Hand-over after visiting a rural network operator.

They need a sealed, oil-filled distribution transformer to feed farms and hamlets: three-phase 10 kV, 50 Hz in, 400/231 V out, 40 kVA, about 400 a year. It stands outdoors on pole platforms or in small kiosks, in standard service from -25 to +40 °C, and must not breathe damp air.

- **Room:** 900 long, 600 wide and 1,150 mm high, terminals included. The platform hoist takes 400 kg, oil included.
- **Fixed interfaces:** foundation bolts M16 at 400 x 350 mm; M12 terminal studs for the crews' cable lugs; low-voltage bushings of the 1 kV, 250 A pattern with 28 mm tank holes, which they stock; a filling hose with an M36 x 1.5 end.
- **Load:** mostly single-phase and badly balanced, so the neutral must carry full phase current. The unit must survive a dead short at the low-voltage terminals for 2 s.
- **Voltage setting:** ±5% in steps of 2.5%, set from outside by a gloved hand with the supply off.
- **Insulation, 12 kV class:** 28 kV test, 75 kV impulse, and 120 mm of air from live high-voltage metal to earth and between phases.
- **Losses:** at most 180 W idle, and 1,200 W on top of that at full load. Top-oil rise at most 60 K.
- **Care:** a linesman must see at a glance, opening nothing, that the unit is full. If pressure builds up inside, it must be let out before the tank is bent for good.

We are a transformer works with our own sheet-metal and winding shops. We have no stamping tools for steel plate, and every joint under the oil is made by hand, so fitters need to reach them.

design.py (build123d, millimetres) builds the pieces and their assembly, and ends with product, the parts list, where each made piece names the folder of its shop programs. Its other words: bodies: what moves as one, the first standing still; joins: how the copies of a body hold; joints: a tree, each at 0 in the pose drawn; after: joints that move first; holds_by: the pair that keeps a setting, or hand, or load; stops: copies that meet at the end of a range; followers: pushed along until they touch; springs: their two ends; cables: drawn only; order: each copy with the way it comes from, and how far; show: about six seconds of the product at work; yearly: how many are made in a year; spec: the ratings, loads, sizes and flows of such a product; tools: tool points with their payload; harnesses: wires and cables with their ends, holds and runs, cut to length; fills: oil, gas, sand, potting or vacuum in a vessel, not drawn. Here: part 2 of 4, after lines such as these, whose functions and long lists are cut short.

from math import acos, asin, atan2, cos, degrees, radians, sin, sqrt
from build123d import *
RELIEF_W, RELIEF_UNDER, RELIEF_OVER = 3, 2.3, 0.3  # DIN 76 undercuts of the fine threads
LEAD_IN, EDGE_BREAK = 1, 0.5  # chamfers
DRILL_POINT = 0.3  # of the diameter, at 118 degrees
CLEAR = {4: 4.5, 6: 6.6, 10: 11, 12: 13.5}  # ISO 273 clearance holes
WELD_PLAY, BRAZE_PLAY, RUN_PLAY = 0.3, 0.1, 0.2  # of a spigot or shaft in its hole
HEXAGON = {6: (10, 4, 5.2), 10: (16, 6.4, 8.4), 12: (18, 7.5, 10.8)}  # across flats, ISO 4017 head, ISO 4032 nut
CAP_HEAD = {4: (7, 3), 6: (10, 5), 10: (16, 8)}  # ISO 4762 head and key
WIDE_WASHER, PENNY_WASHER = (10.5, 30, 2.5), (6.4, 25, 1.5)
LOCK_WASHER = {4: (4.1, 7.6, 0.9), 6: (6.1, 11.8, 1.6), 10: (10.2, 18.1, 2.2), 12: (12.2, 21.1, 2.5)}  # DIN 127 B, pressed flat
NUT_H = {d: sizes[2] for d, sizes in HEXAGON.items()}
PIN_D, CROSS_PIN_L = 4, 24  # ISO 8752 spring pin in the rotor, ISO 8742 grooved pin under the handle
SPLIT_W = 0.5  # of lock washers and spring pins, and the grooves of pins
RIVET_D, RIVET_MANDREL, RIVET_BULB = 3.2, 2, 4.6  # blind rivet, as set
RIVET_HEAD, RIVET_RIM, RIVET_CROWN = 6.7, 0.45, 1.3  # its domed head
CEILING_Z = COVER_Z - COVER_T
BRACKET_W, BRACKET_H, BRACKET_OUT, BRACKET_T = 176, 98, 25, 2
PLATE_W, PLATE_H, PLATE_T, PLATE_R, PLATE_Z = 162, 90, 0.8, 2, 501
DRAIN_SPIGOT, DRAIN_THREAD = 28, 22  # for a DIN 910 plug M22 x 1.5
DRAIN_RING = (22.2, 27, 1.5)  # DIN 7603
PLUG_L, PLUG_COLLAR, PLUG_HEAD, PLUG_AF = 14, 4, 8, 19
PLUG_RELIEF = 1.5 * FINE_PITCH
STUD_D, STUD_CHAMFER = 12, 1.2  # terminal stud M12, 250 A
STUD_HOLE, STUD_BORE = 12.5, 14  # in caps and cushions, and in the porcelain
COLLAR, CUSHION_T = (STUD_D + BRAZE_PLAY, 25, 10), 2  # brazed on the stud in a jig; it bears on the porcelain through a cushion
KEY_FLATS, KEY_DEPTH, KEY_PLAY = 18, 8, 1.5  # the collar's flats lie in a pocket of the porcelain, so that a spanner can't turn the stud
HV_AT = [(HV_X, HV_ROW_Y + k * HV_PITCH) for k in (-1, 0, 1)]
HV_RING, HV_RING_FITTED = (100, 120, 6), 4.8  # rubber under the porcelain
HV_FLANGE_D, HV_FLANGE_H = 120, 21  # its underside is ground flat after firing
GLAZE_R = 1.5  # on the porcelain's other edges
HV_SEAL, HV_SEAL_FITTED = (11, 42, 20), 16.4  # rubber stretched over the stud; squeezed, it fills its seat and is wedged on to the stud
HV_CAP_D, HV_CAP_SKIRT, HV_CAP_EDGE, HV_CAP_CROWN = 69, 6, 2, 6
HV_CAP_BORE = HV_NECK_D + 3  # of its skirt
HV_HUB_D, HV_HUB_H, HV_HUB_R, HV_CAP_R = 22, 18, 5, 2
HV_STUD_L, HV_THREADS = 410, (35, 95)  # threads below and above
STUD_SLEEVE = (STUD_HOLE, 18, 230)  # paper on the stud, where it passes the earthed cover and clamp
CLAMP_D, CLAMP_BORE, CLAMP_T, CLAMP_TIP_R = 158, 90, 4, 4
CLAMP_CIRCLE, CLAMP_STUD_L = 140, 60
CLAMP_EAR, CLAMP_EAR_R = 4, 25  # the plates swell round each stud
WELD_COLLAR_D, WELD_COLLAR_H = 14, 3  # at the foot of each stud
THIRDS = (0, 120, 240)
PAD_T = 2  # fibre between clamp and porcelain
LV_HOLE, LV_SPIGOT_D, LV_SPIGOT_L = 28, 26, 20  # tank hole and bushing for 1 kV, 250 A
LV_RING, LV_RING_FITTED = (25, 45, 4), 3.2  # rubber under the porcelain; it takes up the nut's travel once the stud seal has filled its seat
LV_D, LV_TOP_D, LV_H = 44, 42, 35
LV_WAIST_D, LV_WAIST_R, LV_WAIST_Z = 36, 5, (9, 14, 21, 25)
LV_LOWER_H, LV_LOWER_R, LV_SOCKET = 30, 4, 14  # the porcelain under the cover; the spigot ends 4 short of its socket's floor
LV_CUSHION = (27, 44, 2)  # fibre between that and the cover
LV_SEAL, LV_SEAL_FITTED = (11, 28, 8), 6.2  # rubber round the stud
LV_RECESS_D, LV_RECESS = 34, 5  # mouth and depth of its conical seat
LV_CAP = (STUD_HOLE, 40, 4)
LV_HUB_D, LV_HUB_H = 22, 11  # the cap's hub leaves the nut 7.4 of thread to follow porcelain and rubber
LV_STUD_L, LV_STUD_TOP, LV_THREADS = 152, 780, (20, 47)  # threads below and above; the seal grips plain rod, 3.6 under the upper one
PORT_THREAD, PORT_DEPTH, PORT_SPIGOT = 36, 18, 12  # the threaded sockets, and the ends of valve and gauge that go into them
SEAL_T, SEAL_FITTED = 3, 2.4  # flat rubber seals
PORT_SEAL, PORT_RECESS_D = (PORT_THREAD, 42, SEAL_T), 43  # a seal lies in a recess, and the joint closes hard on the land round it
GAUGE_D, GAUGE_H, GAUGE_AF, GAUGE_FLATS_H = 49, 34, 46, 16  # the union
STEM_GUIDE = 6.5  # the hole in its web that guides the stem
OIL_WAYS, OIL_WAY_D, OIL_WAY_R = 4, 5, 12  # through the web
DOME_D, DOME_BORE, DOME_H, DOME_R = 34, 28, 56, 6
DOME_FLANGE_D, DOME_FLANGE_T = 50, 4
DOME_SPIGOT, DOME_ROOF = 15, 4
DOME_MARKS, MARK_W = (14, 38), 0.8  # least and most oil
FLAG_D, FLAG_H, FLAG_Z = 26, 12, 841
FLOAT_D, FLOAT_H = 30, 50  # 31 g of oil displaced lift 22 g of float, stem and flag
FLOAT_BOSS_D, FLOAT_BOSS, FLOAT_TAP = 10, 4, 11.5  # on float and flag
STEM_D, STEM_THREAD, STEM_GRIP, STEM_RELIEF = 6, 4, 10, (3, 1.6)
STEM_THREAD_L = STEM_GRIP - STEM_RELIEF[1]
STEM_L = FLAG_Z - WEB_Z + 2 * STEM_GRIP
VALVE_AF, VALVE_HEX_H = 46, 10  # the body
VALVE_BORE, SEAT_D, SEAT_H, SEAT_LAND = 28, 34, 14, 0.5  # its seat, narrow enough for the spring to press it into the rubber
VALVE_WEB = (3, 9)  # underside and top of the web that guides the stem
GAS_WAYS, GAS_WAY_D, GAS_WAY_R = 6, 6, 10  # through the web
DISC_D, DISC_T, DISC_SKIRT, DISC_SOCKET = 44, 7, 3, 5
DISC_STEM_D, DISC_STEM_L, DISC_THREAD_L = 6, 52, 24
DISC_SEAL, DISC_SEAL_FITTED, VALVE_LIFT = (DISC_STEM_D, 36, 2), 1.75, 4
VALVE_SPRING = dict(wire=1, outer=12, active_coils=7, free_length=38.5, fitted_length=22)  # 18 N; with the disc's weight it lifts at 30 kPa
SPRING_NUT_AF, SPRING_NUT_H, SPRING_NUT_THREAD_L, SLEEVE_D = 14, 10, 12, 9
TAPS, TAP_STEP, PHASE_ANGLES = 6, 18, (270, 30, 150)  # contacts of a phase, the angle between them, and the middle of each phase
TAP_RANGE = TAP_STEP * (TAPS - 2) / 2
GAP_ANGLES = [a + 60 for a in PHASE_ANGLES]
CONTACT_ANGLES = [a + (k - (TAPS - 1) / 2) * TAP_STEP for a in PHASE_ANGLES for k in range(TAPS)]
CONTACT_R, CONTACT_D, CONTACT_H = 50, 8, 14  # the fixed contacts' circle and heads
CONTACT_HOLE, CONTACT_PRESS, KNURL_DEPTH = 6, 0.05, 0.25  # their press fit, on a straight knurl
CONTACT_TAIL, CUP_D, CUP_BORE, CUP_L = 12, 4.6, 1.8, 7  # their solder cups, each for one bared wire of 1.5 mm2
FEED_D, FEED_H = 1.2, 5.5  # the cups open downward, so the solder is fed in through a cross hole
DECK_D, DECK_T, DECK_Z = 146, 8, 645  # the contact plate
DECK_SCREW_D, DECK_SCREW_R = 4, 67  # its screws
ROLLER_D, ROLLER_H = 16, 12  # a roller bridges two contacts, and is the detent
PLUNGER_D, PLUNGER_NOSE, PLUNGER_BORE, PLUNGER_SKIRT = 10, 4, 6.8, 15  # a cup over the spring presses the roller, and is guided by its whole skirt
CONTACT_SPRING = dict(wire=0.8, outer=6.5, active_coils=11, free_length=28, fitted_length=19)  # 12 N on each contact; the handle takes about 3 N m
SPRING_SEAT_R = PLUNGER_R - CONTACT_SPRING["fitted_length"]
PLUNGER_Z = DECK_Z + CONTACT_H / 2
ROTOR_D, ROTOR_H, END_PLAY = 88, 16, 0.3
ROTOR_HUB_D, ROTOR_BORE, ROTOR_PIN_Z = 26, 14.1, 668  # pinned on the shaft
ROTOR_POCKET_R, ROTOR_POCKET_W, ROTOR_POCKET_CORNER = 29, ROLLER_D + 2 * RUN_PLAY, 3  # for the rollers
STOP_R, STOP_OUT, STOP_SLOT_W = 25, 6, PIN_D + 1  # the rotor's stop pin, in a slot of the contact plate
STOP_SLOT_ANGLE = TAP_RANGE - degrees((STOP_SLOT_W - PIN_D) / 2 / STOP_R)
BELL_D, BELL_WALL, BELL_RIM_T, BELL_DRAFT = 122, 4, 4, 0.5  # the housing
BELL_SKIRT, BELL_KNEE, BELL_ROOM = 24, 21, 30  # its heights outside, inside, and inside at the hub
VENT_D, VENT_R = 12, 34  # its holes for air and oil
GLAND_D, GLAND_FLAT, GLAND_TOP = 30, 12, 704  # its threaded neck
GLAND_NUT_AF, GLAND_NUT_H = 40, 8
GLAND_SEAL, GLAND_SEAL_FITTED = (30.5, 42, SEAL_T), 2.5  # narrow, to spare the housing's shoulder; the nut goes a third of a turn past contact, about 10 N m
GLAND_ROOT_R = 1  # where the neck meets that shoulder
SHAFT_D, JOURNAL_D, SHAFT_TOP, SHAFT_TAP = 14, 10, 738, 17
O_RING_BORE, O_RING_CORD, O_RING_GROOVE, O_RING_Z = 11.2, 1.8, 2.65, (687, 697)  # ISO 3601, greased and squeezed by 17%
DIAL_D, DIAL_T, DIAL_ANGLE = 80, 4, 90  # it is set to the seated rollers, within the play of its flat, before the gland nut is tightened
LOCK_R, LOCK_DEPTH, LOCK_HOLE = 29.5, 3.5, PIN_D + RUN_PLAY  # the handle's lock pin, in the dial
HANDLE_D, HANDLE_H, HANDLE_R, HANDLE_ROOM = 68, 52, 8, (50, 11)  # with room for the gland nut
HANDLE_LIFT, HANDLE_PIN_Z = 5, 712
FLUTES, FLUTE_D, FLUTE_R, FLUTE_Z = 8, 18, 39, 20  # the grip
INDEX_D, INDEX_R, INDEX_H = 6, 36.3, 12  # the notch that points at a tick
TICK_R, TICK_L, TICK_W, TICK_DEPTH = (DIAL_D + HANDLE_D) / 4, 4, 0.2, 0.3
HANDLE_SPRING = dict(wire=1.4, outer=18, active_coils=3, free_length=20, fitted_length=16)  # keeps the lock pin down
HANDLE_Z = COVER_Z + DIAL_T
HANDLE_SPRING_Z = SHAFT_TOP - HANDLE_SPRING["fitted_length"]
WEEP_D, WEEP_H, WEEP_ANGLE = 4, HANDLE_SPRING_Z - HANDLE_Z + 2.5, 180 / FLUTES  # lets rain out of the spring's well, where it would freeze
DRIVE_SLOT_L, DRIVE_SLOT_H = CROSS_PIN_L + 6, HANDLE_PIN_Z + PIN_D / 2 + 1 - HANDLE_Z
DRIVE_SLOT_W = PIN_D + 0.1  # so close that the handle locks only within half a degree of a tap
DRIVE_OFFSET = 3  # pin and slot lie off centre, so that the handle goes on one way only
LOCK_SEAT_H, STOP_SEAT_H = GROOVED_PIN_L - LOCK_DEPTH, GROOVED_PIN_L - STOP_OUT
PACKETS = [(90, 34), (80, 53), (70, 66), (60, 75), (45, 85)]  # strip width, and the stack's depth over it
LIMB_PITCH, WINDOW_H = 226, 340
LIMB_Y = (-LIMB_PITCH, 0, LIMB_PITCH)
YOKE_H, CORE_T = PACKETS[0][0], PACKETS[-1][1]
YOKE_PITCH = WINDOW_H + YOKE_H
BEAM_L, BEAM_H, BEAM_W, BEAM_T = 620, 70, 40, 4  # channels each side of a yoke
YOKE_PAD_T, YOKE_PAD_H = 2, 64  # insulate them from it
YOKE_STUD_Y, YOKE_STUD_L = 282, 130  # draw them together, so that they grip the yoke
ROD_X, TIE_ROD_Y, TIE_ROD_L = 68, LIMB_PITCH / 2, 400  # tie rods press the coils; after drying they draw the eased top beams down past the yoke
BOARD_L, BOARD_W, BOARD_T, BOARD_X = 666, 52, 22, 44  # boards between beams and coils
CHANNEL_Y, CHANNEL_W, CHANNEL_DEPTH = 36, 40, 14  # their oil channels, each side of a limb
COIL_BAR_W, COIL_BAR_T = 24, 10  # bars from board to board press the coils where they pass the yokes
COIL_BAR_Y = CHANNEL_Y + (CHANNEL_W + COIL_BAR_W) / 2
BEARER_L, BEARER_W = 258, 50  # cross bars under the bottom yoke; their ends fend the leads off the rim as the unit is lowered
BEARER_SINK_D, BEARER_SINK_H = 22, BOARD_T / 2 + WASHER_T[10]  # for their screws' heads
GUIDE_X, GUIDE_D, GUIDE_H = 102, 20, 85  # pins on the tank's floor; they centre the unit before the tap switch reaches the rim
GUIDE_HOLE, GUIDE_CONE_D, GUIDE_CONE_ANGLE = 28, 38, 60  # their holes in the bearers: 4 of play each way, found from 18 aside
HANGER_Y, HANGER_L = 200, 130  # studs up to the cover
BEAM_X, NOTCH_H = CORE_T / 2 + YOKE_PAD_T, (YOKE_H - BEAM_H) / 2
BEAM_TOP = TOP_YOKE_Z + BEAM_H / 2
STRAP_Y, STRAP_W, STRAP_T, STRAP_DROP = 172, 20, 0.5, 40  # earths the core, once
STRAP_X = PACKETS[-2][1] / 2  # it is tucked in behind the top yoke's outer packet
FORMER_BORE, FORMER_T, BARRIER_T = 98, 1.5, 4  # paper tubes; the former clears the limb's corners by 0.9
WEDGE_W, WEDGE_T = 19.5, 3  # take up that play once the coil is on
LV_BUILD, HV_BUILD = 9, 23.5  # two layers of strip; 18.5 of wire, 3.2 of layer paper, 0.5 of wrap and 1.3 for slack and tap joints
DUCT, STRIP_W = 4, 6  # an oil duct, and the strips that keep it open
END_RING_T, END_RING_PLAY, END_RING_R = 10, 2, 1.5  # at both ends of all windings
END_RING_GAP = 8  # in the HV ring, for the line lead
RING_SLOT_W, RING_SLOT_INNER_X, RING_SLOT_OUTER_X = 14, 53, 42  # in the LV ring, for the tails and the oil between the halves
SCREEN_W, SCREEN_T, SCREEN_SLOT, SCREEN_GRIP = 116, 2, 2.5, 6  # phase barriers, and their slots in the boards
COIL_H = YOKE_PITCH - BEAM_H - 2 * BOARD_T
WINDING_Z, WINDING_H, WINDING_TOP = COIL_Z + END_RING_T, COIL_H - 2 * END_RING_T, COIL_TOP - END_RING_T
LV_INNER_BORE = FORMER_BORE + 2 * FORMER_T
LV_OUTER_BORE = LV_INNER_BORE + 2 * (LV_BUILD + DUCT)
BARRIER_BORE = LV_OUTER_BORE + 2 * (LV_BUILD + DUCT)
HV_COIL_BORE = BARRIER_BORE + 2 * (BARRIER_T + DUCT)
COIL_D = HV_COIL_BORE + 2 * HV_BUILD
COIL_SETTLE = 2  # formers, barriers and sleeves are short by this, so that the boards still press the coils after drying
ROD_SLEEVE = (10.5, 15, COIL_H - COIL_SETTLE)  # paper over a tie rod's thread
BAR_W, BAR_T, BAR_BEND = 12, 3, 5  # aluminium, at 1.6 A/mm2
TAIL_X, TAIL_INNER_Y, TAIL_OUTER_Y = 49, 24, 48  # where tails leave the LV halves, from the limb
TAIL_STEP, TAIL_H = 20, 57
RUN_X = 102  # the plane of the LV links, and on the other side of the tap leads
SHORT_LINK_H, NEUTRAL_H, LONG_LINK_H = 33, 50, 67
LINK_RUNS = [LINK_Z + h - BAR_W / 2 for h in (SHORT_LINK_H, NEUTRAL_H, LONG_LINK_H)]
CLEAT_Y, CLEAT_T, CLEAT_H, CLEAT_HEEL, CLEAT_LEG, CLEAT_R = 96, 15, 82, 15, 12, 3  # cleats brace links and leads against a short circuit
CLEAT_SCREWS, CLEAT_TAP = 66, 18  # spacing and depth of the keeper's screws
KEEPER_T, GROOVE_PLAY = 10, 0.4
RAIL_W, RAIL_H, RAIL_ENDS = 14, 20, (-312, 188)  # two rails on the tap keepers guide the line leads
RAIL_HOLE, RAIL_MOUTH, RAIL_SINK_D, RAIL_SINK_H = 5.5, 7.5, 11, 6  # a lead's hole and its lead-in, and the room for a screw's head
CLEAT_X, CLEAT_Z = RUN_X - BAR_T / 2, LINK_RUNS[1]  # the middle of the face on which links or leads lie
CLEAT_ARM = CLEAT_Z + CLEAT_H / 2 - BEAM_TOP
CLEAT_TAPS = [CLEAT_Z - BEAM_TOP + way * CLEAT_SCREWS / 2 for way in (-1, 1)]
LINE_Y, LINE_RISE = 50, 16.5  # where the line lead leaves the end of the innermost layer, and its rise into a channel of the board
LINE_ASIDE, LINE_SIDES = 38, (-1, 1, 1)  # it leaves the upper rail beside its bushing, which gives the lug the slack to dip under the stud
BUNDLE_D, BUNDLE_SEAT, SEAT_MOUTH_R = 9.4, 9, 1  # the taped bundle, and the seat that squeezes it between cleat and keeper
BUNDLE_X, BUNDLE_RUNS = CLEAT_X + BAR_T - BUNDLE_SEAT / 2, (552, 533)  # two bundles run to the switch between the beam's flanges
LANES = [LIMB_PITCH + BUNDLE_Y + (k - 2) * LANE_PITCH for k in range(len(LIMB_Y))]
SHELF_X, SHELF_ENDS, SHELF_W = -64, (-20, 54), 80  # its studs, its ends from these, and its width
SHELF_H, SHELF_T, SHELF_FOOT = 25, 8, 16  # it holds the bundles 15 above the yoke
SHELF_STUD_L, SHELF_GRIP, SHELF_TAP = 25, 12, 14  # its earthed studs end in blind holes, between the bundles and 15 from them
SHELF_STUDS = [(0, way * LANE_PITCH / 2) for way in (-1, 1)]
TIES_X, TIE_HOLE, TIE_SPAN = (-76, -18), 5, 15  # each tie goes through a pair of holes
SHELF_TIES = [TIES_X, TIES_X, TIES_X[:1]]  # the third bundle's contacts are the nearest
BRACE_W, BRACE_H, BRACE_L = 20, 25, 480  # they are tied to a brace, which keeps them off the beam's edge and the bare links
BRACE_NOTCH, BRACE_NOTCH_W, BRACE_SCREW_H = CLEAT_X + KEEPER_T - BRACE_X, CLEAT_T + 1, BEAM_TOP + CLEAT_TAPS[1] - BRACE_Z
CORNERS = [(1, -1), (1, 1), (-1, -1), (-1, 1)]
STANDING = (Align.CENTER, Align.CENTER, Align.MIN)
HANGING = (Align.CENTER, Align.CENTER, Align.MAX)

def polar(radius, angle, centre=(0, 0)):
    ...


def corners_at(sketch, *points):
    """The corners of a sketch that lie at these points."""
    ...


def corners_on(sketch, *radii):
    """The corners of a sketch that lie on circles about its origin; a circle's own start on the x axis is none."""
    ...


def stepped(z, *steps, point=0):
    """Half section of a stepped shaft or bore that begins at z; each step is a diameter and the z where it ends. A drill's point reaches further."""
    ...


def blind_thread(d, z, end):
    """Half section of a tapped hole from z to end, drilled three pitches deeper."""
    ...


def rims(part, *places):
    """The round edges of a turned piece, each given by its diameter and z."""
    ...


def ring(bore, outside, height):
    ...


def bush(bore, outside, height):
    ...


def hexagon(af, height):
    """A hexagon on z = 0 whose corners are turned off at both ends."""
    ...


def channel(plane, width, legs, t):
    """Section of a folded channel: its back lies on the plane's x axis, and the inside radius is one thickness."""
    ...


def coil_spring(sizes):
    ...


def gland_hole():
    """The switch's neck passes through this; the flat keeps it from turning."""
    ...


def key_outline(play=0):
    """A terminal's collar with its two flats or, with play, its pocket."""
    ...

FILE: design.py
def make_clamp_plate():
    """Open toward -x, so that it slides round the porcelain under the sheds. Two of these, a third of a turn apart, close to a ring."""
    with BuildPart() as plate:
        with BuildSketch() as outline:
            Circle(CLAMP_D / 2)
            with PolarLocations(CLAMP_D / 2 + CLAMP_EAR - CLAMP_EAR_R, len(THIRDS)):
                Circle(CLAMP_EAR_R)
            fillet(corners_on(outline, CLAMP_D / 2), CLAMP_EAR_R)
            Circle(CLAMP_BORE / 2, mode=Mode.SUBTRACT)
            Rectangle(CLAMP_D, CLAMP_BORE, align=(Align.MAX, Align.CENTER), mode=Mode.SUBTRACT)
            fillet(outline.vertices().group_by(Axis.X)[0], CLAMP_TIP_R)
        extrude(amount=CLAMP_T)
        with PolarLocations(CLAMP_CIRCLE / 2, len(THIRDS)):
            Hole(CLEAR[10] / 2)
    return plate.part


def make_clamp_pad():
    """Half of the ring that keeps the clamp plates off the glaze."""
    with BuildPart() as pad:
        with BuildSketch() as outline:
            Circle(HV_FLANGE_D / 2)
            Circle(CLAMP_BORE / 2, mode=Mode.SUBTRACT)
            split(bisect_by=Plane.YZ.offset(0.5))
            fillet(outline.vertices().group_by(Axis.X)[0], 1)
        extrude(amount=PAD_T)
    return pad.part


def make_hv_base_ring():
    return ring(*HV_RING)


def make_hv_stud_seal():
    return ring(*HV_SEAL)


def make_hv_cap():
    """Its origin is the face that presses the seal."""
    rim, skirt = HV_CAP_D / 2, HV_CAP_BORE / 2
    with BuildPart() as cap:
        with BuildSketch(Plane.XZ) as section:
            Polygon((0, 0), (skirt, 0), (skirt, -HV_CAP_SKIRT), (rim, -HV_CAP_SKIRT), (rim, HV_CAP_EDGE), (HV_HUB_D / 2, HV_CAP_CROWN), (HV_HUB_D / 2, HV_HUB_H), (0, HV_HUB_H), align=None)
            fillet(corners_at(section, (rim, HV_CAP_EDGE), (rim, -HV_CAP_SKIRT)), HV_CAP_R)
            fillet(corners_at(section, (HV_HUB_D / 2, HV_CAP_CROWN)), HV_HUB_R)
        revolve(axis=Axis.Z)
        Hole(STUD_HOLE / 2)
    return cap.part


def terminal_stud(length):
    with BuildPart() as stud:
        Cylinder(STUD_D / 2, length, align=STANDING)
        chamfer(stud.edges().filter_by(GeomType.CIRCLE), STUD_CHAMFER)
    return stud.part


def make_hv_stud():
    return terminal_stud(HV_STUD_L)


def make_lv_stud():
    return terminal_stud(LV_STUD_L)


def make_stud_sleeve():
    return ring(*STUD_SLEEVE)


def make_stud_collar():
    with BuildPart() as collar:
        add(bush(*COLLAR))
        Box(2 * COLLAR[1], KEY_FLATS, COLLAR[2], align=STANDING, mode=Mode.INTERSECT)
    return collar.part


def make_collar_cushion():
    with BuildPart() as cushion:
        extrude(key_outline(), amount=CUSHION_T)
        Hole(STUD_HOLE / 2)
    return cushion.part


def make_lv_insulator():
    waist = [(d / 2, z) for d, z in zip((LV_D, LV_WAIST_D, LV_WAIST_D, LV_TOP_D), LV_WAIST_Z)]
    with BuildPart() as insulator:
        with BuildSketch(Plane.XZ) as section:
            Polygon((0, -LV_SPIGOT_L), (LV_SPIGOT_D / 2, -LV_SPIGOT_L), (LV_SPIGOT_D / 2, 0), (LV_D / 2, 0), *waist, (LV_TOP_D / 2, LV_H), (0, LV_H), align=None)
            fillet(corners_at(section, *waist), LV_WAIST_R)
            fillet(corners_at(section, (LV_TOP_D / 2, LV_H), (LV_SPIGOT_D / 2, -LV_SPIGOT_L)), GLAZE_R)
        revolve(axis=Axis.Z)
        revolve(stepped(-LV_SPIGOT_L, (STUD_BORE, LV_H)), Axis.Z, mode=Mode.SUBTRACT)
        with Locations((0, 0, LV_H)):
            Cone(LV_SEAL[1] / 2, LV_RECESS_D / 2, LV_RECESS, align=HANGING, mode=Mode.SUBTRACT)
    return insulator.part


def make_lv_lower_insulator():
    with BuildPart() as insulator:
        Cylinder(LV_D / 2, LV_LOWER_H, align=STANDING)
        fillet(insulator.edges().sort_by(Axis.Z)[0], LV_LOWER_R)
        revolve(stepped(0, (STUD_BORE, LV_LOWER_H - LV_SOCKET), (LV_HOLE, LV_LOWER_H)), Axis.Z, mode=Mode.SUBTRACT)
        extrude(key_outline(KEY_PLAY), amount=KEY_DEPTH, mode=Mode.SUBTRACT)
    return insulator.part


def make_lv_base_ring():
    return ring(*LV_RING)


def make_lv_cushion():
    return ring(*LV_CUSHION)


def make_lv_stud_seal():
    return ring(*LV_SEAL)


def make_lv_cap():
    bore, outside, t = LV_CAP
    with BuildPart() as cap:
        revolve(stepped(0, (outside, t), (LV_HUB_D, LV_HUB_H)), Axis.Z)
        chamfer(rims(cap, (outside, t)), t / 2)
        chamfer(rims(cap, (LV_HUB_D, LV_HUB_H)), EDGE_BREAK)
        Hole(bore / 2)
    return cap.part


# ---- Oil gauge and relief valve

def make_gauge_body():
    """A union between pipe and dome; its web guides the stem and lets the oil through."""
    floor = GAUGE_H - PORT_DEPTH
    with BuildPart() as body:
        revolve(stepped(-PORT_SPIGOT, (PORT_THREAD, -RELIEF_W), (PORT_THREAD - RELIEF_UNDER, 0), (GAUGE_D, GAUGE_H)), Axis.Z)
        chamfer(rims(body, (GAUGE_D, 0), (GAUGE_D, GAUGE_H)), EDGE_BREAK)
        chamfer(rims(body, (PORT_THREAD, -PORT_SPIGOT)), LEAD_IN)
        with BuildSketch(Plane.XY.offset(GAUGE_H)):  # spanner flats
            Circle(GAUGE_D)
            RegularPolygon(GAUGE_AF / 2, 6, major_radius=False, mode=Mode.SUBTRACT)
        extrude(amount=-GAUGE_FLATS_H, mode=Mode.SUBTRACT)
        revolve(stepped(-PORT_SPIGOT, (STEM_GUIDE, floor), (PORT_THREAD + RELIEF_OVER, floor + RELIEF_W),
                        (PORT_THREAD, GAUGE_H - SEAL_FITTED), (PORT_RECESS_D, GAUGE_H)), Axis.Z, mode=Mode.SUBTRACT)
        with PolarLocations(OIL_WAY_R, OIL_WAYS):
            Hole(OIL_WAY_D / 2)
    return body.part


def make_gauge_dome():
    with BuildPart() as dome:
        revolve(stepped(-DOME_SPIGOT, (PORT_THREAD, -RELIEF_W), (PORT_THREAD - RELIEF_UNDER, 0), (DOME_FLANGE_D, DOME_FLANGE_T), (DOME_D, DOME_H)), Axis.Z)
        revolve(stepped(-DOME_SPIGOT, (DOME_BORE, DOME_H - DOME_ROOF)), Axis.Z, mode=Mode.SUBTRACT)
        fillet(rims(dome, (DOME_D, DOME_H)), DOME_R)
        fillet(rims(dome, (DOME_D, DOME_FLANGE_T), (DOME_BORE, DOME_H - DOME_ROOF)), 1)
        chamfer(rims(dome, (PORT_THREAD, -DOME_SPIGOT)), LEAD_IN)
        with BuildSketch(Plane.XZ):  # the marks for least and most oil
            with Locations(*[(DOME_D / 2, z) for z in DOME_MARKS]):
                Rectangle(2 * TICK_DEPTH, MARK_W)
        revolve(axis=Axis.Z, mode=Mode.SUBTRACT)
    return dome.part


def make_gauge_flag():
    with BuildPart() as flag:
        revolve(stepped(0, (FLOAT_BOSS_D, FLOAT_BOSS), (FLAG_D, FLOAT_BOSS + FLAG_H)), Axis.Z)
        fillet(flag.edges().sort_by(Axis.Z)[-1], FLAG_H / 2)
        revolve(blind_thread(STEM_THREAD, 0, FLOAT_TAP), Axis.Z, mode=Mode.SUBTRACT)
    return flag.part


def make_float_stem():
    """Float and flag are screwed tight against its shoulders."""
    neck, shoulder = STEM_RELIEF[0], STEM_L - STEM_GRIP
    with BuildPart() as stem:
        revolve(stepped(0, (STEM_THREAD, STEM_THREAD_L), (neck, STEM_GRIP), (STEM_D, shoulder), (neck, STEM_L - STEM_THREAD_L), (STEM_THREAD, STEM_L)), Axis.Z)
        chamfer(rims(stem, (STEM_THREAD, 0), (STEM_THREAD, STEM_L)), 0.4)
    return stem.part


def make_port_seal():
    return ring(*PORT_SEAL)


def make_valve_body():
    with BuildPart() as body:
        add(hexagon(VALVE_AF, VALVE_HEX_H))
        revolve(stepped(-PORT_SPIGOT, (PORT_THREAD, -RELIEF_W), (PORT_THREAD - RELIEF_UNDER, 0), (SEAT_D, SEAT_H)), Axis.Z)
        chamfer(rims(body, (PORT_THREAD, -PORT_SPIGOT)), LEAD_IN)
        chamfer(rims(body, (SEAT_D, SEAT_H)), (SEAT_D - VALVE_BORE) / 2 - SEAT_LAND)
        revolve(stepped(-PORT_SPIGOT, (VALVE_BORE, VALVE_WEB[0]), (DISC_STEM_D + RUN_PLAY, VALVE_WEB[1]), (VALVE_BORE, SEAT_H)), Axis.Z, mode=Mode.SUBTRACT)
        with PolarLocations(GAS_WAY_R, GAS_WAYS):
            Hole(GAS_WAY_D / 2)
    return body.part


def make_valve_disc():
    """Disc and rain skirt in one; the origin is the face behind the seal."""
    with BuildPart() as disc:
        revolve(stepped(-DISC_SKIRT, (DISC_D, DISC_T)), Axis.Z)
        chamfer(rims(disc, (DISC_D, DISC_T)), 1)
        revolve(stepped(-DISC_SKIRT, (DISC_SEAL[1] + 1, 0), (DISC_STEM_D + BRAZE_PLAY, DISC_SOCKET)), Axis.Z, mode=Mode.SUBTRACT)
    return disc.part


def make_valve_stem():
    with BuildPart() as stem:
        revolve(stepped(-DISC_STEM_L, (DISC_STEM_D, DISC_SOCKET)), Axis.Z)
        chamfer(stem.edges().filter_by(GeomType.CIRCLE), 0.6)
    return stem.part


def make_valve_seal():
    return ring(*DISC_SEAL)


def make_valve_spring():
    return coil_spring(VALVE_SPRING)


def make_spring_nut():
    """Sets the opening pressure; its sleeve guides the spring and ends the lift."""
    top = SPRING_NUT_H + VALVE_SPRING["fitted_length"] - VALVE_LIFT
    with BuildPart() as nut:
        add(hexagon(SPRING_NUT_AF, SPRING_NUT_H))
        Cylinder(SLEEVE_D / 2, top, align=STANDING)
        chamfer(rims(nut, (SLEEVE_D, top)), EDGE_BREAK)
        revolve(stepped(0, (DISC_STEM_D, SPRING_NUT_THREAD_L), (DISC_STEM_D + RUN_PLAY, top)), Axis.Z, mode=Mode.SUBTRACT)
    return nut.part


# ---- Tap switch

def make_switch_housing():
    """A bell that hangs by its threaded neck in the cover and carries the contact plate."""
    shoulder, top = CEILING_Z - GLAND_SEAL_FITTED - DECK_Z, GLAND_TOP - DECK_Z
    outside, inside, seat = BELL_D / 2, BELL_D / 2 - BELL_WALL, GLAND_SEAL[1] / 2 + 1
    with BuildPart() as housing:
        with BuildSketch(Plane.XZ) as section:
            Polygon((inside + BELL_DRAFT, 0), (DECK_D / 2, 0), (DECK_D / 2 - BELL_DRAFT, BELL_RIM_T), (outside + BELL_DRAFT, BELL_RIM_T), (outside, BELL_SKIRT), (seat, shoulder),
                    (GLAND_D / 2, shoulder), (GLAND_D / 2, top), (0, top), (0, BELL_ROOM), (seat, BELL_ROOM), (inside, BELL_KNEE), align=None)
            fillet(corners_at(section, (outside, BELL_SKIRT), (inside, BELL_KNEE)), BELL_WALL / 2)
            fillet(corners_at(section, (GLAND_D / 2, shoulder)), GLAND_ROOT_R)
        revolve(axis=Axis.Z)
        with Locations(Location((0, 0, BELL_ROOM), (180, 0, 0))):  # with a lead-in for the O-rings
            CounterSinkHole((SHAFT_D + RUN_PLAY) / 2, SHAFT_D / 2 + 1, counter_sink_angle=40)
        with Locations((0, -GLAND_FLAT, shoulder + 2)):
            Box(GLAND_D, GLAND_D, top, align=(Align.CENTER, Align.MAX, Align.MIN), mode=Mode.SUBTRACT)
        with Locations(*[polar(DECK_SCREW_R, a) for a in GAP_ANGLES]):
            Hole(CLEAR[4] / 2)
        with Locations(*[polar(VENT_R, a) for a in GAP_ANGLES]):  # air out, oil in
            Hole(VENT_D / 2)
    return housing.part


def make_contact_plate():
    with BuildPart() as plate:
        Cylinder(DECK_D / 2, DECK_T, align=HANGING)
        Hole((JOURNAL_D + RUN_PLAY) / 2)
        with Locations(*[polar(CONTACT_R, a) for a in CONTACT_ANGLES]):
            Hole(CONTACT_HOLE / 2)
        with Locations(*[polar(DECK_SCREW_R, a) for a in GAP_ANGLES]):
            Hole(DECK_SCREW_D / 2)
        with BuildSketch():  # the stop pin runs in this
            with BuildLine(mode=Mode.PRIVATE):
                way = CenterArc((0, 0), STOP_R, GAP_ANGLES[1] - STOP_SLOT_ANGLE, 2 * STOP_SLOT_ANGLE)
            SlotArc(way, STOP_SLOT_W)
        extrude(amount=DECK_T, both=True, mode=Mode.SUBTRACT)
    return plate.part


def make_fixed_contact():
    """Head above the plate, knurled shank pressed into it, and a solder cup for the tap lead below."""
    end, shank = -DECK_T - CONTACT_TAIL, CONTACT_HOLE + CONTACT_PRESS
    with BuildPart() as contact:
        revolve(stepped(end, (CUP_D, -DECK_T), (shank, 0), (CONTACT_D, CONTACT_H)), Axis.Z)
        fillet(rims(contact, (CONTACT_D, CONTACT_H)), 1.5)
        chamfer(rims(contact, (shank, -DECK_T)), 0.4)
        revolve(stepped(end, (CUP_BORE, end + CUP_L), point=DRILL_POINT * CUP_BORE), Axis.Z, mode=Mode.SUBTRACT)
        with Locations(Plane((0, 0, end + FEED_H), z_dir=(1, 0, 0))):
            Hole(FEED_D / 2)
    return contact.part


def make_switch_rotor():
    """Its origin lies on the contact plate, which it clears by the end play."""
    with BuildPart() as rotor:
        revolve(stepped(END_PLAY, (ROTOR_D, ROTOR_H), (ROTOR_HUB_D, BELL_ROOM - END_PLAY)), Axis.Z)
        Hole(ROTOR_BORE / 2)
        with BuildSketch():  # pockets for the rollers
            with PolarLocations(ROTOR_POCKET_R, len(PHASE_ANGLES), PHASE_ANGLES[0]):
                RectangleRounded(2 * ROLLER_D, ROTOR_POCKET_W, ROTOR_POCKET_CORNER, align=(Align.MIN, Align.CENTER))
        extrude(amount=ROLLER_H + END_PLAY, mode=Mode.SUBTRACT)
        with BuildSketch(*[Plane((*polar(SPRING_SEAT_R, a), PLUNGER_Z - DECK_Z), z_dir=(*polar(1, a), 0)) for a in PHASE_ANGLES]):
            Circle((PLUNGER_D + RUN_PLAY) / 2)
        extrude(amount=ROTOR_POCKET_R, mode=Mode.SUBTRACT)
        with Locations(polar(STOP_R, GAP_ANGLES[1])):
            Hole(PIN_D / 2, STOP_SEAT_H)
        with Locations(Plane((0, 0, ROTOR_PIN_Z - DECK_Z), z_dir=(1, 0, 0))):
            Hole(PIN_D / 2)
    return rotor.part


def make_contact_roller():
    with BuildPart() as roller:
        Cylinder(ROLLER_D / 2, ROLLER_H, align=STANDING)
        fillet(roller.edges().filter_by(GeomType.CIRCLE), 1)
    return roller.part


def make_plunger():
    """Its origin is the spring's seat."""
    with BuildPart() as plunger:
        revolve(stepped(-PLUNGER_SKIRT, (PLUNGER_D, PLUNGER_NOSE)), Axis.Z)
        chamfer(plunger.edges().filter_by(GeomType.CIRCLE), EDGE_BREAK)
        Cylinder(PLUNGER_BORE / 2, PLUNGER_SKIRT, align=HANGING, mode=Mode.SUBTRACT)
    return plunger.part


def make_contact_spring():
    return coil_spring(CONTACT_SPRING)


def make_switch_shaft():
    top = SHAFT_TOP - DECK_Z
    with BuildPart() as shaft:
        revolve(stepped(-DECK_T, (JOURNAL_D, 0), (SHAFT_D, top)), Axis.Z)
        chamfer([shaft.edges().sort_by(Axis.Z)[k] for k in (0, -1)], 0.8)
        with BuildSketch(Plane.XZ):
            with Locations(*[(O_RING_BORE / 2, z - DECK_Z) for z in O_RING_Z]):
                Rectangle(O_RING_CORD, O_RING_GROOVE, align=(Align.MIN, Align.CENTER))
        revolve(axis=Axis.Z, mode=Mode.SUBTRACT)
        with Locations(*[Plane((0, 0, z - DECK_Z), z_dir=(1, 0, 0)) for z in (ROTOR_PIN_Z, HANDLE_PIN_Z)]):
            Hole(PIN_D / 2)
        revolve(blind_thread(6, top, top - SHAFT_TAP), Axis.Z, mode=Mode.SUBTRACT)
    return shaft.part


def make_gland_seal():
    return ring(*GLAND_SEAL)


def make_gland_nut():
    with BuildPart() as nut:
        add(hexagon(GLAND_NUT_AF, GLAND_NUT_H))
        Hole(GLAND_D / 2)
    return nut.part


def make_tap_dial():
    """One hole for the lock pin and one tick for each position."""
    keyed = gland_hole()
    positions = dict(count=TAPS - 1, start_angle=DIAL_ANGLE - TAP_RANGE, angular_range=2 * TAP_RANGE, endpoint=True)
    with BuildPart() as dial:
        with BuildSketch():
            Circle(DIAL_D / 2)
            add(keyed, mode=Mode.SUBTRACT)
        extrude(amount=DIAL_T)
        with PolarLocations(LOCK_R, **positions):
            Hole(LOCK_HOLE / 2)
        with BuildSketch(Plane.XY.offset(DIAL_T)):
            with PolarLocations(TICK_R, **positions):
                Rectangle(TICK_L, TICK_W)
        extrude(amount=-TICK_DEPTH, mode=Mode.SUBTRACT)
    return dial.part

def make_tap_handle():
    """A fluted cap over the gland. It slides on the shaft and drives it by a cross pin."""
    spring_seat, lift_stop = HANDLE_SPRING_Z - HANDLE_Z, SHAFT_TOP - HANDLE_LIFT - HANDLE_Z
    with BuildPart() as handle:
        Cylinder(HANDLE_D / 2, HANDLE_H, align=STANDING)
        fillet(handle.edges().sort_by(Axis.Z)[-1], HANDLE_R)
        with BuildSketch(Plane.XY.offset(FLUTE_Z)):
            with PolarLocations(FLUTE_R, FLUTES, 180 / FLUTES):
                Circle(FLUTE_D / 2)
        extrude(amount=HANDLE_H, mode=Mode.SUBTRACT)
        with Locations(polar(INDEX_R, DIAL_ANGLE)):  # the index that reads against the dial
            Cylinder(INDEX_D / 2, INDEX_H, align=STANDING, mode=Mode.SUBTRACT)
        revolve(stepped(0, HANDLE_ROOM, (SHAFT_D + RUN_PLAY, spring_seat), (HANDLE_SPRING["outer"] + 2, lift_stop), (PENNY_WASHER[1] + 1, HANDLE_H)), Axis.Z, mode=Mode.SUBTRACT)
        with BuildSketch():
            with Locations((DRIVE_OFFSET, 0)):
                SlotOverall(DRIVE_SLOT_L, DRIVE_SLOT_W)
        extrude(amount=DRIVE_SLOT_H, mode=Mode.SUBTRACT)
        with Locations(polar(LOCK_R, DIAL_ANGLE)):
            Hole(PIN_D / 2, LOCK_SEAT_H)
        with BuildSketch(Plane((0, 0, WEEP_H), z_dir=(*polar(1, WEEP_ANGLE), 0))):
            Circle(WEEP_D / 2)
        extrude(amount=HANDLE_D / 2, mode=Mode.SUBTRACT)
    return handle.part


def make_handle_spring():
    return coil_spring(HANDLE_SPRING)


# ---- Core and its frame

def packets(outline):
    """A stepped stack along x; outline gives the corners (y, z) of a strip from half its width."""
    with BuildPart() as stack:
        for width, depth in PACKETS:
            with BuildSketch(Plane.YZ):
                Polygon(*outline(width / 2), align=None)
            extrude(amount=depth / 2, both=True)
    return stack.part


def make_outer_limb():
    end = YOKE_PITCH / 2
    return packets(lambda h: [(-h, h - end), (h, -h - end), (h, end + h), (-h, end - h)])


def make_centre_limb():
    end = YOKE_PITCH / 2
    return packets(lambda h: [(-h, h - end), (0, -end), (h, h - end), (h, end - h), (0, end), (-h, end - h)])


def make_yoke():
    stack = packets(lambda h: [(h - LIMB_PITCH, -h), (-h, -h), (0, 0), (h, -h), (LIMB_PITCH - h, -h), (LIMB_PITCH + h, h), (-LIMB_PITCH - h, h)])
    with BuildPart() as yoke:
        add(stack)
        with Locations((STRAP_X, STRAP_Y, BEAM_H / 2)):
            Box(STRAP_T, STRAP_W + 1, STRAP_DROP + 1, align=(Align.MIN, Align.CENTER, Align.MAX), mode=Mode.SUBTRACT)
    return yoke.part


def yoke_beam(outward, holes):
    """A channel with its back on x = 0. The flange toward the coils takes the tie rods; holes (y, diameter) are in the other."""
    with BuildPart() as beam:
        extrude(channel(Plane.ZX, BEAM_H, BEAM_W, BEAM_T), amount=BEAM_L / 2, both=True)
        with Locations(Plane.YZ), GridLocations(2 * YOKE_STUD_Y, 0, 2, 1):
            Hole(CLEAR[10] / 2)
        with Locations((ROD_X - BEAM_X, 0, -outward * BEAM_H / 2)), GridLocations(0, 2 * TIE_ROD_Y, 1, 2):
            Hole(CLEAR[10] / 2, 2 * BEAM_T)
        for y, d in holes:
            with Locations((ROD_X - BEAM_X, y, outward * BEAM_H / 2)):
                Hole(d / 2, 2 * BEAM_T)
    return beam.part


def make_lower_beam():
    return yoke_beam(-1, [(-HANGER_Y, CLEAR[10]), (HANGER_Y, CLEAR[10])])


def make_upper_beam():
    with BuildPart() as beam:
        add(yoke_beam(1, [(-HANGER_Y, CLEAR[12]), (HANGER_Y, CLEAR[12]), (-CLEAT_Y, CLEAR[6]), (CLEAT_Y, CLEAR[6]), (STRAP_Y, CLEAR[6])]))
        with Locations((-SHELF_X - BEAM_X, -LANES[1], BEAM_H / 2)), Locations(*SHELF_STUDS):
            Hole(CLEAR[6] / 2, 2 * BEAM_T)
    return beam.part


def make_yoke_pad():
    with BuildPart() as pad:
        with BuildSketch(Plane.YZ):
            RectangleRounded(BEAM_L, YOKE_PAD_H, 2)
            with GridLocations(2 * YOKE_STUD_Y, 0, 2, 1):
                Circle(CLEAR[10] / 2, mode=Mode.SUBTRACT)
        extrude(amount=YOKE_PAD_T)
    return pad.part


def make_bearer():
    """Screwed under the lower beams, it carries the bottom yoke in its notch and rides on two guide pins."""
    with BuildPart() as bearer:
        Box(BEARER_L, BEARER_W, BOARD_T, align=STANDING)
        with Locations((0, 0, BOARD_T)):
            Box(CORE_T, BEARER_W, NOTCH_H, align=HANGING, mode=Mode.SUBTRACT)
        with Locations(Rot(180, 0, 0)), GridLocations(2 * ROD_X, 0, 2, 1):
            CounterBoreHole(CLEAR[10] / 2, BEARER_SINK_D / 2, BEARER_SINK_H)
        with Locations(Rot(180, 0, 0)), GridLocations(2 * GUIDE_X, 0, 2, 1):
            CounterSinkHole(GUIDE_HOLE / 2, GUIDE_CONE_D / 2, counter_sink_angle=GUIDE_CONE_ANGLE)
    return bearer.part


def make_coil_board():
    """Lies between a beam and the coils; its channels pass the oil, the LV tails and the line leads."""
    with BuildPart() as board:
        Box(BOARD_W, BOARD_L, BOARD_T, align=(Align.MIN, Align.CENTER, Align.MAX))
        with Locations(*[(BOARD_W / 2, y) for y in LIMB_Y]), GridLocations(0, 2 * CHANNEL_Y, 1, 2):
            Box(BOARD_W, CHANNEL_W, CHANNEL_DEPTH, align=HANGING, mode=Mode.SUBTRACT)
        with Locations(*[(BOARD_W / 2, y) for y in LIMB_Y]), GridLocations(0, 2 * COIL_BAR_Y, 1, 2):
            Box(BOARD_W, COIL_BAR_W, COIL_BAR_T, align=HANGING, mode=Mode.SUBTRACT)
        with BuildSketch():  # slots for the phase barriers
            with Locations((-BOARD_X, 0)), GridLocations(0, 2 * TIE_ROD_Y, 1, 2):
                SlotCenterToCenter(SCREEN_W, SCREEN_SLOT)
        extrude(amount=-SCREEN_GRIP, mode=Mode.SUBTRACT)
        with Locations((ROD_X - BOARD_X, 0)), GridLocations(0, 2 * TIE_ROD_Y, 1, 2):
            Hole(CLEAR[10] / 2)
    return board.part


def make_coil_bar():
    """Let into both boards, flush with their faces."""
    with BuildPart() as bar:
        Box(2 * (BOARD_X + BOARD_W), COIL_BAR_W - GROOVE_PLAY, COIL_BAR_T, align=STANDING)
    return bar.part


def make_phase_barrier():
    with BuildPart() as barrier:
        Box(SCREEN_W, SCREEN_T, COIL_H + 2 * SCREEN_GRIP - COIL_SETTLE, align=STANDING)
    return barrier.part


def make_rod_sleeve():
    return ring(*ROD_SLEEVE)


def make_earth_strap():
    """One leg is pinched between the sheets of the top yoke; the other is bolted on the beam."""
    reach = ROD_X - STRAP_X
    with BuildPart() as strap:
        with BuildSketch(Plane.XZ) as section:
            Polygon((-reach, -STRAP_DROP), (STRAP_T - reach, -STRAP_DROP), (STRAP_T - reach, 0), (STRAP_W / 2, 0), (STRAP_W / 2, STRAP_T), (-reach, STRAP_T), align=None)
            fillet(corners_at(section, (-reach, STRAP_T)), 2 * STRAP_T)
            fillet(corners_at(section, (STRAP_T - reach, 0)), STRAP_T)
        extrude(amount=STRAP_W / 2, both=True)
        Hole(CLEAR[6] / 2)
    return strap.part


def cleat(seats=()):
    """Bolted on a top beam; its leg hangs behind links or leads, with a round seat at each of these heights."""
    face, foot = CLEAT_X - ROD_X, CLEAT_ARM - CLEAT_H
    with BuildPart() as part:
        with BuildSketch(Plane.XZ) as outline:
            Polygon((-CLEAT_HEEL, 0), (face - CLEAT_LEG, 0), (face - CLEAT_LEG, foot), (face, foot), (face, CLEAT_ARM), (-CLEAT_HEEL, CLEAT_ARM), align=None)
            fillet(outline.vertices(), CLEAT_R)
            for z in seats:
                with Locations((face, z)):
                    SlotCenterToCenter(2 * (CLEAT_X - BUNDLE_X), BUNDLE_SEAT, mode=Mode.SUBTRACT)
                fillet(corners_at(outline, (face, z - BUNDLE_SEAT / 2), (face, z + BUNDLE_SEAT / 2)), SEAT_MOUTH_R)
        extrude(amount=CLEAT_T / 2, both=True)
        Hole(CLEAR[6] / 2)
        for z in CLEAT_TAPS:
            revolve(Pos(face, 0, z) * Rot(0, -90, 0) * blind_thread(6, 0, CLEAT_TAP), Axis((0, 0, z), (1, 0, 0)), mode=Mode.SUBTRACT)
    return part.part


def make_lead_cleat():
    return cleat()


def make_tap_cleat():
    return cleat([z - BEAM_TOP for z in BUNDLE_RUNS])


def keeper(runs, width):
    """Screwed on a cleat, with a groove for each run; its origin is on the grooved face."""
    with BuildPart() as part:
        Box(CLEAT_H, CLEAT_T, KEEPER_T, align=HANGING)
        with Locations(*[(z - CLEAT_Z, 0) for z in runs]):
            Box(width + GROOVE_PLAY, CLEAT_T, BAR_T, align=HANGING, mode=Mode.SUBTRACT)
        with GridLocations(CLEAT_SCREWS, 0, 2, 1):
            Hole(CLEAR[6] / 2)
    return part.part


def make_link_keeper():
    return keeper(LINK_RUNS, BAR_W)


def make_tap_keeper():
    return keeper(BUNDLE_RUNS, BUNDLE_SEAT)


def rail_holes():
    """A line lead passes the lower rail over its coil, and the upper one beside its bushing."""
    return sorted({*(y - LINE_Y for y in LIMB_Y), *(y + way * LINE_ASIDE for (x, y), way in zip(HV_AT, LINE_SIDES))})


def make_lead_rail():
    with BuildPart() as rail:
        with Locations((0, RAIL_ENDS[0])):
            Box(RAIL_W, RAIL_ENDS[1] - RAIL_ENDS[0], RAIL_H, align=(Align.CENTER, Align.MIN, Align.CENTER))
        with Locations(*[Location((0, y, -RAIL_H / 2), (180, 0, 0)) for y in rail_holes()]):  # the leads are threaded from below
            CounterSinkHole(RAIL_HOLE / 2, RAIL_MOUTH / 2, counter_sink_angle=90)
        with Locations(*[Plane((-RAIL_W / 2, y, 0), z_dir=(-1, 0, 0)) for y in (-CLEAT_Y, CLEAT_Y)]):
            CounterBoreHole(CLEAR[6] / 2, RAIL_SINK_D / 2, RAIL_SINK_H)
    return rail.part


def tie_holes():
    return [(x - SHELF_X, lane - LANES[1] + way * TIE_SPAN / 2) for lane, ties in zip(LANES, SHELF_TIES) for x in ties for way in (-1, 1)]


def make_lead_shelf():
    """Stands on a top beam and reaches over the yoke. The tap bundles are tied on it, so that no pull comes on the solder cups."""
    with BuildPart() as shelf:
        Box(SHELF_FOOT, SHELF_W, SHELF_H, align=STANDING)
        with Locations((SHELF_ENDS[0], 0, SHELF_H)):
            Box(SHELF_ENDS[1] - SHELF_ENDS[0], SHELF_W, SHELF_T, align=(Align.MIN, Align.CENTER, Align.MAX))
        for x, y in SHELF_STUDS:
            revolve(Pos(x, y) * blind_thread(6, 0, SHELF_TAP), Axis((x, y, 0), (0, 0, 1)), mode=Mode.SUBTRACT)
        with Locations(*tie_holes()):
            Hole(TIE_HOLE / 2)
    return shelf.part


def make_lead_brace():
    """Notched over both link keepers, and held by their upper screws; its origin is under the face on which the LV leads lie."""
    with BuildPart() as brace:
        Box(BRACE_W, BRACE_L, BRACE_H, align=(Align.MIN, Align.CENTER, Align.MIN))
        with GridLocations(0, 2 * CLEAT_Y, 1, 2):
            Box(BRACE_NOTCH, BRACE_NOTCH_W, BRACE_H, align=(Align.MIN, Align.CENTER, Align.MIN), mode=Mode.SUBTRACT)
        with Locations(*[Plane((BRACE_W, y, BRACE_SCREW_H), z_dir=(1, 0, 0)) for y in (-CLEAT_Y, CLEAT_Y)]):
            Hole(CLEAR[6] / 2)
    return brace.part


# ---- Coils and links

def make_coil_former():
    return ring(FORMER_BORE, LV_INNER_BORE, COIL_H - COIL_SETTLE)


def make_limb_wedge():
    """Glued and pushed down between a limb's edge and the former."""
    with BuildPart() as wedge:
        Box(WEDGE_W, WEDGE_T, COIL_H - COIL_SETTLE, align=(Align.CENTER, Align.MIN, Align.MIN))
    return wedge.part


def make_lv_inner_winding():
    return ring(LV_INNER_BORE, LV_INNER_BORE + 2 * LV_BUILD, WINDING_H)


def make_lv_outer_winding():
    return ring(LV_OUTER_BORE, LV_OUTER_BORE + 2 * LV_BUILD, WINDING_H)


def make_lv_end_ring():
    """Covers the ends of both LV halves; a slot opens each sector of the duct between them."""
    slots = [(RING_SLOT_INNER_X - RING_SLOT_W, TAIL_INNER_Y), (RING_SLOT_OUTER_X + RING_SLOT_W, TAIL_OUTER_Y)]
    outside, inside = LV_OUTER_BORE / 2 + LV_BUILD, (LV_INNER_BORE + GROOVE_PLAY) / 2
    with BuildPart() as end_ring:
        with BuildSketch() as outline:
            Circle(outside)
            Circle(inside, mode=Mode.SUBTRACT)
            with Locations(*[(i * x, j * y) for x, y in slots for i, j in CORNERS]):
                SlotCenterToCenter(2 * RING_SLOT_W, RING_SLOT_W, mode=Mode.SUBTRACT)
            fillet(corners_on(outline, outside, inside), END_RING_R)
        extrude(amount=END_RING_T)
    return end_ring.part


def make_barrier_tube():
    return ring(BARRIER_BORE, BARRIER_BORE + 2 * BARRIER_T, COIL_H - COIL_SETTLE)


def make_hv_winding():
    return ring(HV_COIL_BORE, COIL_D, WINDING_H)


def make_end_ring():
    outside, inside = COIL_D / 2, (HV_COIL_BORE + END_RING_PLAY) / 2
    with BuildPart() as end_ring:
        with BuildSketch() as outline:
            Circle(outside)
            Circle(inside, mode=Mode.SUBTRACT)
            with Locations((0, -LINE_Y)):
                Rectangle(COIL_D, END_RING_GAP, align=(Align.MAX, Align.CENTER), mode=Mode.SUBTRACT)
            fillet(outline.vertices().filter_by(lambda corner: corner.X < 0), END_RING_R)
        extrude(amount=END_RING_T)
    return end_ring.part


def make_duct_strip():
    with BuildPart() as strip:
        Box(DUCT, STRIP_W, WINDING_H, align=(Align.MAX, Align.CENTER, Align.MIN))
    return strip.part


def make_lv_tail():
    """The end of an LV half winding, led out under the coil board and up."""
    out = RUN_X - BAR_T - TAIL_X
    with BuildPart() as tail:
        with BuildLine(Plane.XZ):
            FilletPolyline((0, 0), (0, TAIL_STEP), (out, TAIL_STEP), (out, TAIL_H), radius=BAR_BEND)
        with BuildSketch():
            Rectangle(BAR_T, BAR_W)
        sweep()
    return tail.part


def link(legs, height):
    """A flat bridge whose legs, at these y, are welded to the tails."""
    with BuildPart() as part:
        with BuildSketch(Plane.YZ) as outline:
            with Locations(*[(y, 0) for y in legs]):
                Rectangle(BAR_W, height, align=(Align.CENTER, Align.MIN))
            with Locations((legs[0], height)):
                Rectangle(legs[-1] - legs[0], BAR_W, align=(Align.MIN, Align.MAX))
            fillet(outline.vertices().filter_by_position(Axis.Y, 1, height), BAR_T)
        extrude(amount=BAR_T / 2, both=True)
    return part.part


def make_short_link():
    """From the outer half on one limb to the inner half on the next."""
    return link([TAIL_OUTER_Y, LIMB_PITCH - TAIL_INNER_Y], SHORT_LINK_H)


def make_long_link():
    """From the outer half on the last limb to the inner half on the first."""
    return link([-LIMB_PITCH - TAIL_INNER_Y, LIMB_PITCH + TAIL_OUTER_Y], LONG_LINK_H)


def make_neutral_bar():
    return link([y + TAIL_INNER_Y for y in LIMB_Y], NEUTRAL_H)


# ---- Bought parts

def make_rod(d, length):
    with BuildPart() as rod:
        Cylinder(d / 2, length, align=HANGING)
        chamfer(rod.edges().sort_by(Axis.Z)[0], EDGE_BREAK)
    return rod.part


def make_weld_stud(d, length):
    """As welded, with the collar that the arc leaves."""
    with BuildPart() as stud:
        add(make_rod(d, length))
        Cone(d / 2, WELD_COLLAR_D / 2, WELD_COLLAR_H, align=HANGING)
    return stud.part


def make_bolt(d, length):
    with BuildPart() as bolt:
        add(hexagon(*HEXAGON[d][:2]))
        add(make_rod(d, length))
    return bolt.part


def make_cap_screw(d, length):
    head, key = CAP_HEAD[d]
    with BuildPart() as screw:
        Cylinder(head / 2, d, align=STANDING)
        chamfer(screw.edges().sort_by(Axis.Z)[-1], d / 10)
        with BuildSketch(Plane.XY.offset(d)):
            RegularPolygon(key / 2, 6, major_radius=False)
        extrude(amount=-0.55 * d, mode=Mode.SUBTRACT)
        add(make_rod(d, length))
    return screw.part


def make_nut(d, height=None):
    with BuildPart() as nut:
        add(hexagon(HEXAGON[d][0], height or NUT_H[d]))
        Hole(d / 2)
    return nut.part


def make_lock_washer(d):
    bore, outside, t = LOCK_WASHER[d]
    with BuildPart() as washer:
        add(ring(bore, outside, t))
        with Locations(Location((outside / 2, 0, t / 2), (30, 0, 0))):
            Box(outside, SPLIT_W, 4 * t, mode=Mode.SUBTRACT)
    return washer.part


def make_grooved_pin(length, start, end):
    """Grooved from start to end, given as shares of its length."""
    with BuildPart() as pin:
        Cylinder(PIN_D / 2, length, align=STANDING)
        chamfer(pin.edges().filter_by(GeomType.CIRCLE), 0.4)
        with BuildSketch(Plane.XY.offset(start * length)):
            with PolarLocations(PIN_D / 2, len(THIRDS)):
                Circle(SPLIT_W / 2)
        extrude(amount=(end - start) * length, mode=Mode.SUBTRACT)
    return pin.part


def make_cross_pin():
    with BuildPart() as pin:
        Cylinder(PIN_D / 2, CROSS_PIN_L, align=HANGING)
        chamfer(pin.edges().filter_by(GeomType.CIRCLE), 0.4)
        Hole(PIN_D / 2 - 0.8)
        Box(SPLIT_W, PIN_D, CROSS_PIN_L, align=(Align.CENTER, Align.MAX, Align.MAX), mode=Mode.SUBTRACT)
    return pin.part


def make_o_ring():
    with BuildPart() as o_ring:
        Torus((O_RING_BORE + O_RING_CORD) / 2, O_RING_CORD / 2)
    return o_ring.part


def make_rivet():
    bore, shank, back = RIVET_MANDREL / 2, RIVET_D / 2, -PLATE_T - BRACKET_T
    rim, crown, tail = (RIVET_HEAD / 2, RIVET_RIM), (bore, RIVET_CROWN), (0.54 * RIVET_D, back - RIVET_D)
    with BuildPart() as rivet:
        with BuildSketch(Plane.XZ):
            with BuildLine():
                Polyline(rim, (RIVET_HEAD / 2, 0), (shank, 0), (shank, back))
                Spline((shank, back), (RIVET_BULB / 2, back - 0.4 * RIVET_D), tail, tangents=((1, 0), (-0.2, -1)))  # swollen by the mandrel
                Polyline(tail, (bore, back - RIVET_D), crown)
                RadiusArc(crown, rim, RIVET_HEAD)
            make_face()
        revolve(axis=Axis.Z)
    return rivet.part


def make_rivet_mandrel():
    """What stays in the rivet: the stem breaks off inside the head."""
    tail = -PLATE_T - BRACKET_T - RIVET_D
    with BuildPart() as mandrel:
        revolve(stepped(tail - 0.4 * RIVET_D, (0.92 * RIVET_D, tail), (RIVET_MANDREL, 0.3 * RIVET_CROWN)), Axis.Z)
        fillet(mandrel.edges().sort_by(Axis.Z)[0], RIVET_D / 4)
    return mandrel.part


def make_drain_plug():
    with BuildPart() as plug:
        revolve(stepped(-PLUG_L, (DRAIN_THREAD, -PLUG_RELIEF), (DRAIN_THREAD - RELIEF_UNDER, 0), (DRAIN_RING[1], PLUG_COLLAR)), Axis.Z)
        chamfer([plug.edges().sort_by(Axis.Z)[k] for k in (0, -1)], 0.8)
        with Locations((0, 0, PLUG_COLLAR)):
            add(hexagon(PLUG_AF, PLUG_HEAD))
    return plug.part


def make_float():
    with BuildPart() as body:
        revolve(stepped(-FLOAT_BOSS - FLOAT_H, (FLOAT_D, -FLOAT_BOSS), (FLOAT_BOSS_D, 0)), Axis.Z)
        fillet(body.edges().filter_by(GeomType.CIRCLE).group_by(SortBy.RADIUS)[-1], 3)
        Hole(STEM_THREAD / 2, FLOAT_TAP)
    return body.part
